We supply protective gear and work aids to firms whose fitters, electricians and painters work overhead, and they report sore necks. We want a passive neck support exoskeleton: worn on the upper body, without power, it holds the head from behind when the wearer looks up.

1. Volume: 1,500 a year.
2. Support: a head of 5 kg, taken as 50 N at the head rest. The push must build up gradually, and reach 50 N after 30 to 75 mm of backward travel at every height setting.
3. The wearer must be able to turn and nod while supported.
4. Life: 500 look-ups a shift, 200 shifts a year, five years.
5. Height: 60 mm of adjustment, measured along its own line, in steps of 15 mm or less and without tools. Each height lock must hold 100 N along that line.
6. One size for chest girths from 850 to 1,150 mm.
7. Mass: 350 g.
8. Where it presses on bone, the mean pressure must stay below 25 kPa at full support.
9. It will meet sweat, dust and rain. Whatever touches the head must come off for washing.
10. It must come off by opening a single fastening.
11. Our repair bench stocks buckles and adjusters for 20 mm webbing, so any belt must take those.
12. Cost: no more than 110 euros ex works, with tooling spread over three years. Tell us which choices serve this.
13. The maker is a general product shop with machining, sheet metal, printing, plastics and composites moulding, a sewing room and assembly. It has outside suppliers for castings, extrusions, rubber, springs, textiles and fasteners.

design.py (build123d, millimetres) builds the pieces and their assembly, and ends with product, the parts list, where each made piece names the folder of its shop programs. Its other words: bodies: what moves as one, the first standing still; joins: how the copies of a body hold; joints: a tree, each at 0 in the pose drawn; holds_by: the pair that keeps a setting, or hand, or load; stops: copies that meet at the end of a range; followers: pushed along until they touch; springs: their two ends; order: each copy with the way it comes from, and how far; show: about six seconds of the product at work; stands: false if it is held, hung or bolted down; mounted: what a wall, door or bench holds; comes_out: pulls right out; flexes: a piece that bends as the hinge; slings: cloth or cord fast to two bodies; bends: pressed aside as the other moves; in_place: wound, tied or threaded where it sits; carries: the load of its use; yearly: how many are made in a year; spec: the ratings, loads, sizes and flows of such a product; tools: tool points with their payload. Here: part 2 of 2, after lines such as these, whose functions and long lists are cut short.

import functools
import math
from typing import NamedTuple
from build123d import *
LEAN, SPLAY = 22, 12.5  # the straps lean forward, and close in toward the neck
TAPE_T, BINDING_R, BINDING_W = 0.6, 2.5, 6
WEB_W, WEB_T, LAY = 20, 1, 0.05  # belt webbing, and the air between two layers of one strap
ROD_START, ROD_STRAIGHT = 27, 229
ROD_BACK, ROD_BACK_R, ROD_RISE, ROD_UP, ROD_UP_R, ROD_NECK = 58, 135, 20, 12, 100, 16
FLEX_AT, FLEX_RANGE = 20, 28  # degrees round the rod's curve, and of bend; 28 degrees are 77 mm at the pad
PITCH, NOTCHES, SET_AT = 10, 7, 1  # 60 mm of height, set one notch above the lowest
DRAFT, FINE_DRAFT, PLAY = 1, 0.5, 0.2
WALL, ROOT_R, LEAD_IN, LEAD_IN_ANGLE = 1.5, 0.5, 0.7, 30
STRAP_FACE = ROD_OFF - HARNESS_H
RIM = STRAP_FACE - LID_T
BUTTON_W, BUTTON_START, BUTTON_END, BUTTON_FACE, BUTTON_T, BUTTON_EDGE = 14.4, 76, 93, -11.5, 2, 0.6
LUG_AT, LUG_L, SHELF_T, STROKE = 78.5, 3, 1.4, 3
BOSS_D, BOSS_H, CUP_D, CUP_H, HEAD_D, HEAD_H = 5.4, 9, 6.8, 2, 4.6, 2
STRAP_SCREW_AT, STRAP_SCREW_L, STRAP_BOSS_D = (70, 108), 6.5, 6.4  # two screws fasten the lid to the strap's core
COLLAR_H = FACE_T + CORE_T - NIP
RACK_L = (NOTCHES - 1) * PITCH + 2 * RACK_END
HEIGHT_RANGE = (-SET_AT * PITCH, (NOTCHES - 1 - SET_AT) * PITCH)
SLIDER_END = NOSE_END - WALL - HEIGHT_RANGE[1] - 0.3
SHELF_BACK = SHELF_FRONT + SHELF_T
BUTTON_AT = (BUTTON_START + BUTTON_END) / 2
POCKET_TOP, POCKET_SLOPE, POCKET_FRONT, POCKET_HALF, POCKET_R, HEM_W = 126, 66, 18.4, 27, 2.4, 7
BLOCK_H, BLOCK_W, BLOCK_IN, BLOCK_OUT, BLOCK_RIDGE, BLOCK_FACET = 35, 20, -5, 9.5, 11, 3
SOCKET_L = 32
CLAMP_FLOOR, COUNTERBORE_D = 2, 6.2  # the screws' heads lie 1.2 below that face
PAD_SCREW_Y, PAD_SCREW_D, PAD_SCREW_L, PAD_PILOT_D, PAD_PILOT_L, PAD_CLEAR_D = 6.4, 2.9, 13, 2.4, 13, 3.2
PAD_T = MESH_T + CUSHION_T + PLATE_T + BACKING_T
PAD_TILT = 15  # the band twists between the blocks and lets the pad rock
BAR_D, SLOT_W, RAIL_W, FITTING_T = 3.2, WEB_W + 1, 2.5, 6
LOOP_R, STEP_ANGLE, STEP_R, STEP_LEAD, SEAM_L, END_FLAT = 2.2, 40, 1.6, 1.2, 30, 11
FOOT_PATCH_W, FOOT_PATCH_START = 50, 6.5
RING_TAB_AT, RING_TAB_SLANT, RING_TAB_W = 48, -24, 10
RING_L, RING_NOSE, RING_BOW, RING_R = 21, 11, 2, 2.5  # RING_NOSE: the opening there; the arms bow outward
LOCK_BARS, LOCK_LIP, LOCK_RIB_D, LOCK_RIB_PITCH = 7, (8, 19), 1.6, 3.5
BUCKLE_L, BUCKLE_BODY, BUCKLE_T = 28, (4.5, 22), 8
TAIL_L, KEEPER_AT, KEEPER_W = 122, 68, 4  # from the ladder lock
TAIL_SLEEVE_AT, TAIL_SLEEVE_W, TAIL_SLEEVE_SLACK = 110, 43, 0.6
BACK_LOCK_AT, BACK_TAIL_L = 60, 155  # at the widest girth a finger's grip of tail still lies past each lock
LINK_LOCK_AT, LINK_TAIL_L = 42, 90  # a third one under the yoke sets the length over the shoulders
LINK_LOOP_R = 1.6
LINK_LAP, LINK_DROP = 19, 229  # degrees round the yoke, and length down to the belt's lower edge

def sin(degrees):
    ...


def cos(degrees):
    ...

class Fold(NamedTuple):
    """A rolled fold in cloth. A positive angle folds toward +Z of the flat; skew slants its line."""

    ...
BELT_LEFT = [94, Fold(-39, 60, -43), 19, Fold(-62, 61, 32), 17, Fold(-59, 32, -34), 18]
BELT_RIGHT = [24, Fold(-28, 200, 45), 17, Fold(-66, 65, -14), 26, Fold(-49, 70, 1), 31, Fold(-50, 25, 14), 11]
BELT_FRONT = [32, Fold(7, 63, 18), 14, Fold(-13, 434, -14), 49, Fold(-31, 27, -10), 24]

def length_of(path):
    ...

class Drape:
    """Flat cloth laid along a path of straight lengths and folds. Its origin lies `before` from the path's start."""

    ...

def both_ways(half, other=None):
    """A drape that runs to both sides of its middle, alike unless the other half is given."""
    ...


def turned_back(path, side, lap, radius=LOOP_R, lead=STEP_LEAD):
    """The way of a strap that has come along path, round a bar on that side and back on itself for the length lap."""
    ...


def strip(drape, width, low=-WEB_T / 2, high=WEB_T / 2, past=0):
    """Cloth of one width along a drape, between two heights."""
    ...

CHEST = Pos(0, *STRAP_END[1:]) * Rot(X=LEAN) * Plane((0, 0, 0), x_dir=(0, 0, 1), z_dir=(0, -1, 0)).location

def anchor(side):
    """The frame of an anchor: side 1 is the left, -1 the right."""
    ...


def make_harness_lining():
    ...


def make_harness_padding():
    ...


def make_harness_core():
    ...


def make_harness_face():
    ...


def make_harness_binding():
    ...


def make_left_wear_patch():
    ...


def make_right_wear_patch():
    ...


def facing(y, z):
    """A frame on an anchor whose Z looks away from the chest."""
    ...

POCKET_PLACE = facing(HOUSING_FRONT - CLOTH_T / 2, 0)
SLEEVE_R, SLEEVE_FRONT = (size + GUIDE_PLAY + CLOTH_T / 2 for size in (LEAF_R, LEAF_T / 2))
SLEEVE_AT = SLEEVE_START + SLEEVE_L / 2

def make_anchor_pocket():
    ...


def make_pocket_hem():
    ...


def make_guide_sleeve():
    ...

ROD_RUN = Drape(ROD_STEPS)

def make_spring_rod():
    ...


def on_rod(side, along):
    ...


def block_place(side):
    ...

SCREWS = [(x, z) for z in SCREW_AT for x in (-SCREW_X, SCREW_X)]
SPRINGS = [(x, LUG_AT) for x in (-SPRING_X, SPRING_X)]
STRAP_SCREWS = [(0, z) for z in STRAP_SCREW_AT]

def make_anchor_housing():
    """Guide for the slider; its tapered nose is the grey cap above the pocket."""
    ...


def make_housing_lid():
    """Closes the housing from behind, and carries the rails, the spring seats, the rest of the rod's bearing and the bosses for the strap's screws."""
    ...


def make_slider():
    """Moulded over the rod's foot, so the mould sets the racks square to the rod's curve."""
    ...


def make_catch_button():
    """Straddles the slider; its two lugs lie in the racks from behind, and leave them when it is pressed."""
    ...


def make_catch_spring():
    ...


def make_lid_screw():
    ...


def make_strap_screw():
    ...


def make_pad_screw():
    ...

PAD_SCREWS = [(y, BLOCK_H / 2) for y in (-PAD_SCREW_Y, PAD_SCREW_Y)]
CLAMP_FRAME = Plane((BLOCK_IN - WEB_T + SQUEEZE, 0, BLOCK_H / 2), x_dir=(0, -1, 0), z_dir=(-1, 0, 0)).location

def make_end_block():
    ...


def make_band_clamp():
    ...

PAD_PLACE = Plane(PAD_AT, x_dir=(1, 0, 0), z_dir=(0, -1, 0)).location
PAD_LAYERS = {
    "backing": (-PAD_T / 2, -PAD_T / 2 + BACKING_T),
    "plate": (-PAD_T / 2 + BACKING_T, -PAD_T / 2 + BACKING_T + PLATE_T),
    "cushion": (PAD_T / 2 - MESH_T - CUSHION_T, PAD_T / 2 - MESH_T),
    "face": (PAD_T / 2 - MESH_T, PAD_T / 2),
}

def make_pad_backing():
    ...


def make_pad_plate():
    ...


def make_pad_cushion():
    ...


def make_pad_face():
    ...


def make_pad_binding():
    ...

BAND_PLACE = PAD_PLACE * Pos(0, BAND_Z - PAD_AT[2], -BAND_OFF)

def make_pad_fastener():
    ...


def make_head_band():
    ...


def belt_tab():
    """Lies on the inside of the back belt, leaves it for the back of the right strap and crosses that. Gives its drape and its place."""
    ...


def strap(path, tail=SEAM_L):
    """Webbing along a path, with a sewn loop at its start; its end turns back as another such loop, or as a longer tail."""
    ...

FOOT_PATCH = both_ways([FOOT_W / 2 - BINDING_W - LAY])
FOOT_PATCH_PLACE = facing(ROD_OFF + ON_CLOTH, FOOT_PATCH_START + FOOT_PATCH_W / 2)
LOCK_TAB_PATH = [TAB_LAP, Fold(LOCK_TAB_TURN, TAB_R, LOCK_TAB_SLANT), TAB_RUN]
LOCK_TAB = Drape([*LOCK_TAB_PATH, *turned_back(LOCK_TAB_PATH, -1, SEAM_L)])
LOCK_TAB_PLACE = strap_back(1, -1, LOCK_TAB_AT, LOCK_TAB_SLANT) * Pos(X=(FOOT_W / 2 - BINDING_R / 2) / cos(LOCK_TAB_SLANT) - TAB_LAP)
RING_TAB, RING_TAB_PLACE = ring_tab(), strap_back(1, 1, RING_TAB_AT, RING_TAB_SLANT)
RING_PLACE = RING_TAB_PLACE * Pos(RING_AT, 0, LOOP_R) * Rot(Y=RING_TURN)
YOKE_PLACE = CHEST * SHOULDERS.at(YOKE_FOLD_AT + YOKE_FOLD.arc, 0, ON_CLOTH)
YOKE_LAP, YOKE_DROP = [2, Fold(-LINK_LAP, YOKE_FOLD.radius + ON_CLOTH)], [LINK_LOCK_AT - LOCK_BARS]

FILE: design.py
YOKE_TAB = Drape([*YOKE_LAP, *YOKE_DROP, *turned_back(YOKE_DROP, 1, SEAM_L)], length_of(YOKE_LAP))
BELT_PLACE = YOKE_PLACE * Pos(LINK_DROP - WEB_W / 2, 0, TAPE_T - WEB_T) * Rot(Z=-90)
LOCK_PLACES = {
    "front": LOCK_TAB_PLACE * LOCK_TAB.at(length_of(LOCK_TAB_PATH), 0, -LOOP_R) * Pos(X=LOCK_BARS),
    "back": BELT_PLACE * Pos(BACK_LOCK_AT, 0, LOOP_R),
    "link": YOKE_PLACE * Pos(LINK_LOCK_AT, 0, LOOP_R),
}
LINK_RUN = LINK_DROP - LINK_LOCK_AT
LINK_TAIL = turned_back([LINK_RUN], 1, LINK_TAIL_L)[::-1]
LINK = Drape([*LINK_TAIL, LINK_RUN, *turned_back([LINK_RUN], -1, SEAM_L, LINK_LOOP_R, WEB_W + 1)], length_of(LINK_TAIL))
LINK_RISE = math.degrees((TAPE_T + WEB_T + 2 * LAY) / (LINK_RUN - WEB_W / 2))  # its loop slides along the back belt, and over that belt's seam
LINK_PLACE = LOCK_PLACES["link"] * Rot(Y=-LINK_RISE) * Pos(Z=-LOOP_R)
BUCKLE_PLACE = BELT_PLACE * Rot(Z=180) * Drape(BELT_RIGHT).at(length_of(BELT_RIGHT))
BACK, BACK_PLACE = strap([*BELT_RIGHT[:0:-1], BELT_RIGHT[0] + BACK_LOCK_AT - LOCK_BARS]), BUCKLE_PLACE * Rot(Z=180)
SIDE = strap([*BELT_LEFT[:0:-1], BELT_LEFT[0] - BACK_LOCK_AT], BACK_TAIL_L)
SIDE_PLACE = BELT_PLACE * Drape(BELT_LEFT).at(length_of(BELT_LEFT)) * Rot(Z=180)
BELT_TAB, BELT_TAB_PLACE = belt_tab()
FRONT, FRONT_PLACE = strap(BELT_FRONT, TAIL_L), BUCKLE_PLACE * Pos(X=BUCKLE_L)
KEEPER_R = WEB_T + LAY / 2 + TAPE_T / 2
KEEPER, TAIL_SLEEVE = (both_ways([WEB_W / 2, Fold(-180, KEEPER_R + slack / 2), WEB_W / 2 - LAY]) for slack in (0, TAIL_SLEEVE_SLACK))


def round_tail(at):
    """The place of an elastic loop round the front strap and its tail."""
    return FRONT_PLACE * FRONT.at(length_of(BELT_FRONT) - at, 0, (WEB_T + LAY) / 2 + KEEPER_R) * Rot(Z=90)


def make_foot_patch():
    return strip(FOOT_PATCH, FOOT_PATCH_W)


def make_ring_tab():
    return strip(RING_TAB, RING_TAB_W)


def make_lock_tab():
    return strip(LOCK_TAB, WEB_W)


def make_belt_tab():
    return strip(BELT_TAB, WEB_W)


def make_link_strap():
    return strip(LINK, WEB_W)


def make_yoke_tab():
    return strip(YOKE_TAB, WEB_W)


def make_back_belt():
    return strip(BACK, WEB_W)


def make_side_strap():
    return strip(SIDE, WEB_W)


def make_front_strap():
    return strip(FRONT, WEB_W)


def make_tail_keeper():
    return strip(KEEPER, KEEPER_W, -TAPE_T / 2, TAPE_T / 2)


def make_tail_sleeve():
    return strip(TAIL_SLEEVE, TAIL_SLEEVE_W, -TAPE_T / 2, TAPE_T / 2)


def make_triangle_ring():
    bar, nose, base = BAR_D / 2, RING_NOSE / 2, SLOT_W / 2 + ROOT_R
    with BuildPart() as ring:
        with BuildSketch() as outline:
            with BuildLine():
                arm = SagittaArc((-bar, nose + BAR_D), (RING_L + bar, base + BAR_D), RING_BOW)
                Line(arm @ 0, (-bar, 0))
                Line(arm @ 1, (RING_L + bar, 0))
                mirror(about=Plane.XZ)
            make_face()
            fillet([corner for corner in outline.vertices() if abs(corner.Y) > bar], RING_R)
        with BuildSketch(mode=Mode.PRIVATE) as opening:
            Polygon((bar, -nose), (RING_L - bar, -base), (RING_L - bar, base), (bar, nose), align=None)
            fillet(opening.vertices(), ROOT_R)
        extrude(amount=bar, both=True)
        extrude(opening.sketch, amount=bar, both=True, mode=Mode.SUBTRACT)
        fillet([edge for edge in ring.edges() if abs(edge.center().Z) > bar / 2], bar - 0.1)
    return ring.part


def make_ladder_lock():
    """The strap goes round the middle bar, and the lip pinches its tail."""
    first, last, pinch = -LOCK_BARS - RAIL_W, LOCK_LIP[1], 1.5 * WEB_T + LAY - LOOP_R
    with BuildPart() as lock:
        with BuildSketch(Plane.XZ), Locations(((first + last) / 2, 0)):
            RectangleRounded(last - first, FITTING_T, RAIL_W)
        extrude(amount=SLOT_W / 2 + RAIL_W, both=True)
        Box(4 * last, SLOT_W, FITTING_T, mode=Mode.SUBTRACT)
        with BuildSketch(Plane.XZ):
            with Locations((-LOCK_BARS, 0), (0, 0)):
                Circle(BAR_D / 2)
            with Locations((LOCK_LIP[0], pinch)):
                RectangleRounded(last - LOCK_LIP[0] - 0.5, FITTING_T / 2, 0.8, align=Align.MIN)
            with Locations((sum(LOCK_LIP) / 2, pinch + FITTING_T / 2)), GridLocations(LOCK_RIB_PITCH, 0, 3, 1):  # thumb ribs
                Circle(LOCK_RIB_D / 2)
        extrude(amount=SLOT_W / 2, both=True)
    return lock.part


def webbing_eye(way):
    """Bar and cheeks of one half of the buckle; they reach its body along way."""
    with BuildPart() as eye:
        with BuildSketch(Plane.XZ), Locations((way * RAIL_W / 2, LOOP_R + 0.4)):
            RectangleRounded(2 * BUCKLE_BODY[0] - 1, FITTING_T, 2)
        extrude(amount=SLOT_W / 2 + RAIL_W, both=True)
        Box(4 * BUCKLE_BODY[0], SLOT_W, 2 * FITTING_T, mode=Mode.SUBTRACT)
        with BuildSketch(Plane.XZ), Locations((0, LOOP_R)):
            Circle(BAR_D / 2)
        extrude(amount=SLOT_W / 2, both=True)
    return eye.part


BUCKLE_W, BUCKLE_MID = SLOT_W + 2 * RAIL_W, BUCKLE_T / 2 - 0.4
BARB_AT, BARB_L = 11, 8
BUCKLE_OPEN = BUCKLE_BODY[1] - BARB_AT + BARB_L / 2


def make_buckle_socket():
    start, end = BUCKLE_BODY
    eye = webbing_eye(1)
    with BuildPart() as socket:
        with BuildSketch(Plane.YZ.offset(start - 1)), Locations((0, BUCKLE_MID)):
            RectangleRounded(BUCKLE_W + 0.4, BUCKLE_T, 1.5)
        extrude(amount=end - start + 1)
        with Locations((start + WALL, 0, BUCKLE_MID)):
            Box(end, BUCKLE_W - 2 * WALL, BUCKLE_T - 2 * WALL, align=(Align.MIN, Align.CENTER, Align.CENTER), mode=Mode.SUBTRACT)
        with Locations((BARB_AT, 0, BUCKLE_MID)):
            Box(BARB_L + 2 * PLAY, 2 * BUCKLE_W, BUCKLE_T - 2 * WALL, mode=Mode.SUBTRACT)
        with BuildSketch(Plane.XY.offset(BUCKLE_MID + BUCKLE_T / 2)), Locations((BARB_AT, 0)), GridLocations(0, 4, 1, 5):  # grip ribs
            SlotOverall(12, 2)
        extrude(amount=0.7)
        add(eye)
    return socket.part


def make_buckle_plug():
    mouth, inside, thick = BUCKLE_BODY[1] + PLAY, BUCKLE_W / 2 - WALL - PLAY, BUCKLE_T - 2 * WALL - 2 * PLAY
    tip, heel = BARB_AT - BARB_L / 2, BARB_AT + BARB_L / 2
    eye = webbing_eye(-1).moved(Pos(X=BUCKLE_L))
    with BuildPart() as plug:
        with BuildSketch(Plane.YZ.offset(mouth)), Locations((0, BUCKLE_MID)):
            RectangleRounded(BUCKLE_W + 0.4, BUCKLE_T, 1.5)
        extrude(amount=2)
        with BuildSketch(Plane.XY.offset(BUCKLE_MID)):
            Polygon((tip, inside - WALL), (mouth, inside - WALL), (mouth, inside), (heel, inside), (heel, inside + WALL), (tip, inside - 0.5), align=None)
            mirror(about=Plane.XZ)
            with Locations(((tip + mouth) / 2, 0)):
                Rectangle(mouth - tip, 4)
        extrude(amount=thick / 2, both=True)
        add(eye)
    return plug.part


SIDES = {"left": 1, "right": -1}

if __name__ == "__main__":
    anchors, blocks = [anchor(side) for side in SIDES.values()], [block_place(side) for side in SIDES.values()]
    rod, slider, housing, lid, button = make_spring_rod(), make_slider(), make_anchor_housing(), make_housing_lid(), make_catch_button()
    spring, lid_screw, pad_screw, block, clamp = make_catch_spring(), make_lid_screw(), make_pad_screw(), make_end_block(), make_band_clamp()
    pocket, hem, sleeve, lock = make_anchor_pocket(), make_pocket_hem(), make_guide_sleeve(), make_ladder_lock()
    strap_screw, foot_patch = make_strap_screw(), make_foot_patch()
    assembly = Compound(children=[
        CHEST * make_harness_lining(),  # Harness lining-1
        CHEST * make_harness_padding(),  # Harness padding-1
        CHEST * make_left_wear_patch(),  # Left wear patch-1
        CHEST * make_right_wear_patch(),  # Right wear patch-1
        CHEST * make_harness_core(),  # Harness core-1
        CHEST * make_harness_face(),  # Harness face-1
        CHEST * make_harness_binding(),  # Harness binding-1
        *[place * FOOT_PATCH_PLACE * foot_patch for place in anchors],  # Foot patch
        *[anchor(side) * facing(-SLEEVE_FRONT, SLEEVE_AT) * Rot(Z=90 - 90 * side) * sleeve for side in SIDES.values()],  # Guide sleeve
        *[place * POCKET_PLACE * pocket for place in anchors],  # Anchor pocket
        *[place * POCKET_PLACE * Pos(Y=POCKET_TOP - HEM_W / 2) * hem for place in anchors],  # Pocket hem
        *[place * housing for place in anchors],  # Anchor housing
        *[place * lid for place in anchors],  # Housing lid
        *[place * Pos(x, STRAP_FACE - HEAD_H, z) * Rot(X=-90) * lid_screw for place in anchors for x, z in SCREWS],  # Lid screw
        *[place * Pos(x, STRAP_FACE + COLLAR_H, z) * Rot(X=-90) * strap_screw for place in anchors for x, z in STRAP_SCREWS],  # Strap screw
        *[place * button for place in anchors],  # Catch button
        *[place * Pos(x, SHELF_BACK, z) * Rot(X=-90) * spring for place in anchors for x, z in SPRINGS],  # Catch spring
        *[place * slider for place in anchors],  # Slider
        *[place * rod for place in anchors],  # Spring rod
        *[place * block for place in blocks],  # End block
        *[place * CLAMP_FRAME * clamp for place in blocks],  # Band clamp
        *[place * CLAMP_FRAME * Pos(y, 0, CLAMP_FLOOR) * pad_screw for place in blocks for y, _ in PAD_SCREWS],  # Pad screw
        BAND_PLACE * make_head_band(),  # Head band-1
        BAND_PLACE * make_pad_fastener(),  # Pad fastener-1
        PAD_PLACE * make_pad_backing(),  # Pad backing-1
        PAD_PLACE * make_pad_plate(),  # Pad plate-1
        PAD_PLACE * make_pad_cushion(),  # Pad cushion-1
        PAD_PLACE * make_pad_face(),  # Pad face-1
        PAD_PLACE * make_pad_binding(),  # Pad binding-1
        LINK_PLACE * make_link_strap(),  # Link strap-1
        YOKE_PLACE * make_yoke_tab(),  # Yoke tab-1
        BACK_PLACE * make_back_belt(),  # Back belt-1
        SIDE_PLACE * make_side_strap(),  # Side strap-1
        FRONT_PLACE * make_front_strap(),  # Front strap-1
        round_tail(KEEPER_AT) * make_tail_keeper(),  # Tail keeper-1
        round_tail(TAIL_SLEEVE_AT) * make_tail_sleeve(),  # Tail sleeve-1
        RING_TAB_PLACE * make_ring_tab(),  # Ring tab-1
        LOCK_TAB_PLACE * make_lock_tab(),  # Lock tab-1
        BELT_TAB_PLACE * make_belt_tab(),  # Belt tab-1
        RING_PLACE * make_triangle_ring(),  # Triangle ring-1
        *[place * lock for place in LOCK_PLACES.values()],  # Ladder lock
        BUCKLE_PLACE * make_buckle_socket(),  # Buckle socket-1
        BUCKLE_PLACE * make_buckle_plug(),  # Buckle plug-1
    ])


BLACK_CLOTH, WEBBING = "#14181b fabric", "#171c20 fabric"
GREY, DARK_GREY, BLACK = "#46585a plastic", "#2a3436 plastic", "black plastic"


def made(name, material, finish, **more):
    return name, {"folder": name.lower().replace(" ", "_"), "material": material, "finish": finish, **more}


def copies(piece, n, count):
    """The copies of a piece on side n."""
    return [f"{piece}-{(n - 1) * count + k + 1}" for k in range(count)]


def block_copies(n):
    return [f"End block-{n}", f"Band clamp-{n}", *copies("Pad screw", n, 2)]


def point(side, x, y, z):
    return list((anchor(side) * Pos(x, y, z)).position)


def way(place, x, y, z):
    return list((place * Pos(x, y, z)).position - place.position)


def both(joint, value):
    return {f"{name} {joint}": value for name in SIDES}


def side_joints(name):
    side, n = SIDES[name], COPY[name]
    return [
        {"name": f"{name} catch", "type": "slide", "on": "harness", "moves": f"{name} button",
         "at": point(side, 0, BUTTON_FACE, BUTTON_AT), "axis": BACKWARD, "range": [0, STROKE]},
        {"name": f"{name} height", "type": "slide", "on": "harness", "moves": f"{name} rod",
         "at": point(side, 0, 0, LUG_AT), "axis": way(anchor(side), 0, 0, 1), "range": list(HEIGHT_RANGE),
         "after": {f"{name} catch": STROKE}, "holds_by": [f"Catch button-{n}", f"Slider-{n}"]},
        # The rod bends along its whole length above the sleeve
        {"name": f"{name} rod bend", "type": "hinge", "on": f"{name} rod", "moves": f"{name} block",
         "at": list(on_rod(side, ROD_STRAIGHT + math.radians(FLEX_AT) * ROD_BACK_R)), "axis": [-1, 0, 0], "range": [0, FLEX_RANGE],
         "flexes": f"Spring rod-{n}"},
    ]


def side_stops(name):
    n = COPY[name]
    return [
        {"joint": f"{name} catch", "at": 0, "between": [f"Catch button-{n}", f"Slider-{n}"]},
        {"joint": f"{name} catch", "at": STROKE, "between": [f"Catch button-{n}", f"Housing lid-{n}"]},
        *({"joint": f"{name} height", "at": end, "between": [f"Slider-{n}", f"Anchor housing-{n}"]} for end in HEIGHT_RANGE),
    ]


def side_springs(name):
    side, n = SIDES[name], COPY[name]
    return [
        {"copy": f"Spring rod-{n}", "from": [f"{name} rod", list(on_rod(side, 0))], "to": [f"{name} block", list(on_rod(side, ROD_RUN.end))]},
        *({"copy": copy, "from": ["harness", point(side, x, RIM, z)], "to": [f"{name} button", point(side, x, SHELF_BACK, z)]}
          for copy, (x, z) in zip(copies("Catch spring", n, 2), SPRINGS)),
    ]


def anchor_steps(name):
    side, n = SIDES[name], COPY[name]
    return [
        {"group": f"{name} spring", "steps": [
            {"put": [f"Spring rod-{n}"]},
            {"put": [f"Slider-{n}"], "from": way(anchor(side), 0, 0, -1), "travel": SLIDER_END},  # it is moulded in place
            {"put": [f"Catch button-{n}"], "path": [way(anchor(side), 0, STROKE, 0), way(anchor(side), 0, 0, -RACK_L - 10)]}]},
        {"group": f"{name} anchor", "steps": [
            {"put": [f"Anchor housing-{n}"]},
            {"put": [f"@{name} spring"], "from": BACKWARD, "travel": 40},
            {"put": copies("Catch spring", n, 2), "from": BACKWARD, "travel": 20},
            {"put": [f"Housing lid-{n}"], "from": BACKWARD, "travel": 20},
            {"put": copies("Lid screw", n, len(SCREWS)), "from": BACKWARD, "travel": 20}]},
        {"put": [f"@{name} anchor"], "from": FORWARD, "travel": 200},
        {"put": copies("Strap screw", n, len(STRAP_SCREWS)), "from": BACKWARD, "travel": 20},
        {"put": [f"Anchor pocket-{n}", f"Guide sleeve-{n}"], "from": FORWARD, "travel": 40},
        {"put": [f"Pocket hem-{n}"], "from": FORWARD, "travel": 40},
    ]


COPY = {"left": 1, "right": 2}
PAD_COPIES = [f"Pad {layer}-1" for layer in (*PAD_LAYERS, "binding")]
TABS = [("Lock tab-1", "Ladder lock-1"), ("Ring tab-1", "Triangle ring-1"), ("Yoke tab-1", "Ladder lock-3")]
FORWARD, BACKWARD = way(CHEST, 0, 0, 1), way(CHEST, 0, 0, -1)
OFF_SHOULDERS, OFF_CHEST = way(CHEST, 1, 0, 0), way(CHEST, 1, 0, 1)
TILT_AT = [0, *list((block_place(1) * Pos(Z=BLOCK_H / 2)).position)[1:]]
LOWEST, CATCH_HOLD = 440, 100  # height in the lowest notch, and the newtons along its slider that each catch holds
HEAD_KG, LOOK_UP, NOD = 5, 18, 10  # the head's mass, and the degrees by which it bends the rods and tilts the pad

product = {
    "name": "Passive neck support exoskeleton",
    "yearly": 1500,
    "pieces": dict([
        made("Harness lining", "fabric", BLACK_CLOTH),
        made("Harness padding", "foam", "dark grey foam"),
        made("Left wear patch", "aluminium 5052-H32", "aluminium"),
        made("Right wear patch", "aluminium 5052-H32", "aluminium"),
        made("Harness core", "fabric", WEBBING),
        made("Harness face", "fabric", BLACK_CLOTH),
        ("Harness binding", {"bought": "nylon binding tape 18 x 0.6, from the roll", "material": "fabric", "finish": WEBBING, "grams": 16}),
        made("Foot patch", "fabric", WEBBING),
        made("Guide sleeve", "fabric", WEBBING),
        made("Anchor pocket", "fabric", WEBBING),
        made("Pocket hem", "fabric", WEBBING),
        made("Anchor housing", "PA6-GF30", GREY),
        made("Housing lid", "acetal (POM)", BLACK),
        ("Lid screw", {"bought": "TAPPING 2.2x8", "finish": "stainless steel"}),
        ("Strap screw", {
            "bought": "thread-forming screw 2.9 x 6.5, pan head with a flange of 8", "material": "stainless steel 304", "finish": "stainless steel", "grams": 0.7,
            "threads": [{"male": True, "d": PAD_SCREW_D, "pitch": -1.1, "from": [0, 0, 0], "to": [0, 0, -STRAP_SCREW_L]}]}),
        made("Catch button", "acetal (POM)", BLACK),
        made("Catch spring", "stainless steel 304", "stainless steel"),
        made("Slider", "PA6-GF30", BLACK),
        made("Spring rod", "unidirectional glass-epoxy", "#3c4748 plastic"),  # cured in a heated mould; a polyester veil keeps splinters in
        made("End block", "PA6-GF30", DARK_GREY),
        made("Band clamp", "PA6-GF30", BLACK),
        ("Pad screw", {"bought": "TAPPING 2.9x13", "finish": "stainless steel"}),
        made("Head band", "fabric", WEBBING),
        ("Pad fastener", {"bought": "hook-and-loop tape 25 mm, a mated pair", "material": "fabric", "finish": WEBBING, "grams": 1}),
        made("Pad backing", "fabric", BLACK_CLOTH),
        made("Pad plate", "aluminium 5052-H32", "aluminium"),
        made("Pad cushion", "foam", "dark grey foam"),
        made("Pad face", "fabric", "#4a5f70 fabric"),
        ("Pad binding", {"bought": "nylon binding tape 18 x 0.6, from the roll", "material": "fabric", "finish": WEBBING, "grams": 3}),
        made("Link strap", "fabric", WEBBING),
        made("Yoke tab", "fabric", WEBBING),
        made("Back belt", "fabric", WEBBING),
        made("Side strap", "fabric", WEBBING),
        made("Front strap", "fabric", WEBBING),
        made("Tail keeper", "fabric", "#8c2a36 fabric"),
        made("Tail sleeve", "fabric", WEBBING),
        made("Ring tab", "fabric", WEBBING),
        made("Lock tab", "fabric", WEBBING),
        made("Belt tab", "fabric", WEBBING),
        ("Triangle ring", {"bought": "acetal triangle ring for 20 mm webbing", "material": "acetal (POM)", "finish": BLACK, "grams": 1.5}),
        ("Ladder lock", {"bought": "acetal ladder lock for 20 mm webbing", "material": "acetal (POM)", "finish": BLACK, "grams": 2.5}),
        ("Buckle socket", {"bought": "acetal side-release buckle for 20 mm webbing", "material": "acetal (POM)", "finish": BLACK, "grams": 4}),
        ("Buckle plug", {"bought": "acetal side-release buckle for 20 mm webbing", "material": "acetal (POM)", "finish": BLACK, "grams": 2.5}),
    ]),
    "bodies": {
        "harness": ["Harness lining-1"],
        **{f"{name} button": [f"Catch button-{n}"] for name, n in COPY.items()},
        **{f"{name} rod": [f"Slider-{n}", f"Spring rod-{n}"] for name, n in COPY.items()},
        "left block": [*block_copies(1), "Head band-1", "Pad fastener-1"],  # the band hangs between both blocks alike
        "right block": block_copies(2),
        "pad": PAD_COPIES,
        "buckle plug": ["Buckle plug-1"],
    },

    "joins": [
        ["Harness lining-1", "Harness padding-1", "glue"],
        *([copy, "Harness core-1", "glue"] for copy in ("Harness padding-1", "Harness face-1", "Left wear patch-1", "Right wear patch-1")),
        # Every seam on the harness goes right through it, so the pockets' seams and the tabs' box stitches hold in the core as well
        ["Harness binding-1", "Harness core-1", "sew"],
        *([copy, f"Harness {layer}-1", "sew"] for copy in ("Guide sleeve-1", "Guide sleeve-2", "Yoke tab-1") for layer in ("face", "core")),
        *([copy, "Harness binding-1", "sew"] for copy in ("Harness lining-1", "Harness face-1", "Anchor pocket-1", "Anchor pocket-2")),
        *([f"Foot patch-{n}", copy, "sew"] for n in COPY.values() for copy in ("Harness lining-1", "Harness binding-1")),
        ["Lock tab-1", "Foot patch-1", "sew"],
        *([tab, f"{piece}-{n}", "sew"] for tab, n in (("Ring tab-1", 1), ("Belt tab-1", 2)) for piece in ("Foot patch", "Anchor pocket")),
        ["Belt tab-1", "Back belt-1", "sew"],
        *([f"Pocket hem-{n}", f"Anchor pocket-{n}", "sew"] for n in COPY.values()),
        *([f"Slider-{n}", f"Spring rod-{n}", "overmould"] for n in COPY.values()),
        *([f"Spring rod-{n}", f"End block-{n}", "glue"] for n in COPY.values()),
        *([copy, "Pad plate-1", "glue"] for copy in ("Pad backing-1", "Pad cushion-1")),
        ["Pad binding-1", "Pad backing-1", "sew"],
        ["Pad face-1", "Pad binding-1", "sew"],
        *(["Pad fastener-1", copy, "sew"] for copy in ("Head band-1", "Pad backing-1")),
        # Each of these is a loop that is sewn shut round the fitting's bar, and swivels on it
        *([webbing, fitting, "sew"] for webbing, fitting in (
            *TABS, ("Side strap-1", "Triangle ring-1"), ("Back belt-1", "Ladder lock-2"),
            ("Back belt-1", "Buckle socket-1"), ("Front strap-1", "Buckle plug-1"))),
    ],
    # The ladder locks set the belt's girth from 750 to 1300, and the link strap's length; the webbing is drawn at one setting
    "joints": [
        *(joint for name in SIDES for joint in side_joints(name)),
        # It is the head band that twists, and the pad rides on it
        {"name": "pad tilt", "type": "hinge", "on": "left block", "moves": "pad",
         "at": TILT_AT, "axis": [1, 0, 0], "range": [-PAD_TILT, PAD_TILT], "flexes": "Pad backing-1"},
        {"name": "buckle", "type": "slide", "on": "harness", "moves": "buckle plug",
         "at": list((BUCKLE_PLACE * Pos(BARB_AT, 0, BUCKLE_MID)).position), "axis": way(BUCKLE_PLACE, 1, 0, 0), "range": [0, BUCKLE_OPEN],
         "comes_out": True, "holds_by": ["Buckle plug-1", "Buckle socket-1"]},
    ],
    "stops": [stop for name in SIDES for stop in side_stops(name)],
    "slings": [["Head band-1", "left block", "right block"], ["Front strap-1", "harness", "buckle plug"]],
    "followers": [{"joint": "right rod bend", "between": ["Band clamp-2", "Pad backing-1"], "toward": -1}],
    # The right rod bends back with its block, and presses the pad's soft wing aside only when it is set far higher than the left
    "bends": [
        *([soft, "Spring rod-2"] for soft in ("Head band-1", *PAD_COPIES) if soft != "Pad plate-1"),
        ["Pad binding-1", "Band clamp-2"],
    ],
    "springs": [spring for name in SIDES for spring in side_springs(name)],
    "order": [
        {"put": ["Harness lining-1"]},
        {"put": ["Harness padding-1"], "from": OFF_SHOULDERS, "travel": 350},
        {"put": ["Left wear patch-1", "Right wear patch-1"], "from": OFF_CHEST, "travel": 350},
        {"put": ["Harness core-1"], "from": OFF_SHOULDERS, "travel": 350},
        {"put": ["Harness face-1"], "from": OFF_SHOULDERS, "travel": 350},
        {"put": ["Harness binding-1"], "in_place": "wound"},  # each binding is fed through a folder as it is sewn
        {"put": ["Foot patch-1", "Foot patch-2"], "from": BACKWARD, "travel": 40},
        # Pockets, hems, sleeves and belts are sewn on first; with the strap folded back, each rod then goes up through its sleeve
        *(step for name in SIDES for step in anchor_steps(name)),
        *(step for tab, fitting in TABS for step in (
            {"put": [fitting], "from": BACKWARD, "travel": 40},
            {"put": [tab], "in_place": "threaded"})),
        {"put": ["Belt tab-1"], "in_place": "wound"},
        {"put": ["Buckle socket-1", "Buckle plug-1"], "from": FORWARD, "travel": 40},
        {"put": ["Ladder lock-2"], "from": BACKWARD, "travel": 40},
        *({"put": [copy], "in_place": "threaded"} for copy in ("Side strap-1", "Back belt-1", "Link strap-1", "Front strap-1")),
        {"put": ["Tail keeper-1", "Tail sleeve-1"], "in_place": "wound"},
        *({"put": [f"End block-{COPY[name]}"], "from": way(block_place(side), 0, 0, 1), "travel": SOCKET_L + 10} for name, side in SIDES.items()),
        {"group": "band", "steps": [{"put": ["Head band-1"]}, {"put": ["Pad fastener-1"], "from": [0, -1, 0], "travel": 80}]},
        {"put": ["@band"], "from": [0, -1, 0], "travel": 80},
        *(step for name, side in SIDES.items() for step in (
            {"put": [f"Band clamp-{COPY[name]}"], "from": way(block_place(side), -1, 0, 0), "travel": 20},
            {"put": copies("Pad screw", COPY[name], 2), "from": way(block_place(side), -1, 0, 0), "travel": 20})),
        {"group": "pad", "steps": [
            {"put": ["Pad backing-1"]},
            *({"put": [copy], "from": [0, -1, 0], "travel": 80} for copy in ("Pad plate-1", "Pad cushion-1")),
            {"put": ["Pad binding-1"], "in_place": "wound"},
            {"put": ["Pad face-1"], "from": [0, -1, 0], "travel": 80}]},
        {"put": ["@pad"], "from": [0, -1, 0], "travel": 100},
    ],
    "show": [
        {"move": {"buckle": BUCKLE_OPEN}, "seconds": 0.3},
        {"move": {"buckle": 0}, "seconds": 0.3},
        {"move": both("catch", STROKE), "seconds": 0.3},
        {"move": both("height", -PITCH), "seconds": 0.4},
        {"move": both("height", 2 * PITCH), "seconds": 0.9},
        {"move": both("catch", 0), "seconds": 0.3},
        {"move": {"left rod bend": LOOK_UP}, "seconds": 1.4},
        {"move": {"pad tilt": -NOD}, "seconds": 0.6},
        {"move": {"left rod bend": 0, "pad tilt": 0}, "seconds": 1.5},
    ],
    "tools": [{"on": "Pad face-1", "at": list((PAD_PLACE * Pos(Z=PAD_T / 2)).position), "payload_kg": HEAD_KG}],
    "carries": [{"on": ["Pad face-1"], "newtons": 10 * HEAD_KG, "way": [0, cos(LEAN), -sin(LEAN)]}],
    "stands": False,
    "mounted": ["Harness lining-1"],  # it lies on the wearer's shoulders and chest, and the belt holds it there
    "spec": {
        "grams": 350,
        "size": [None, None, LOWEST + SET_AT * PITCH],
        "loads": [{"on": f"Slider-{COPY[name]}", "newtons": CATCH_HOLD, "way": way(anchor(side), 0, 0, -1)} for name, side in SIDES.items()],
    },
}
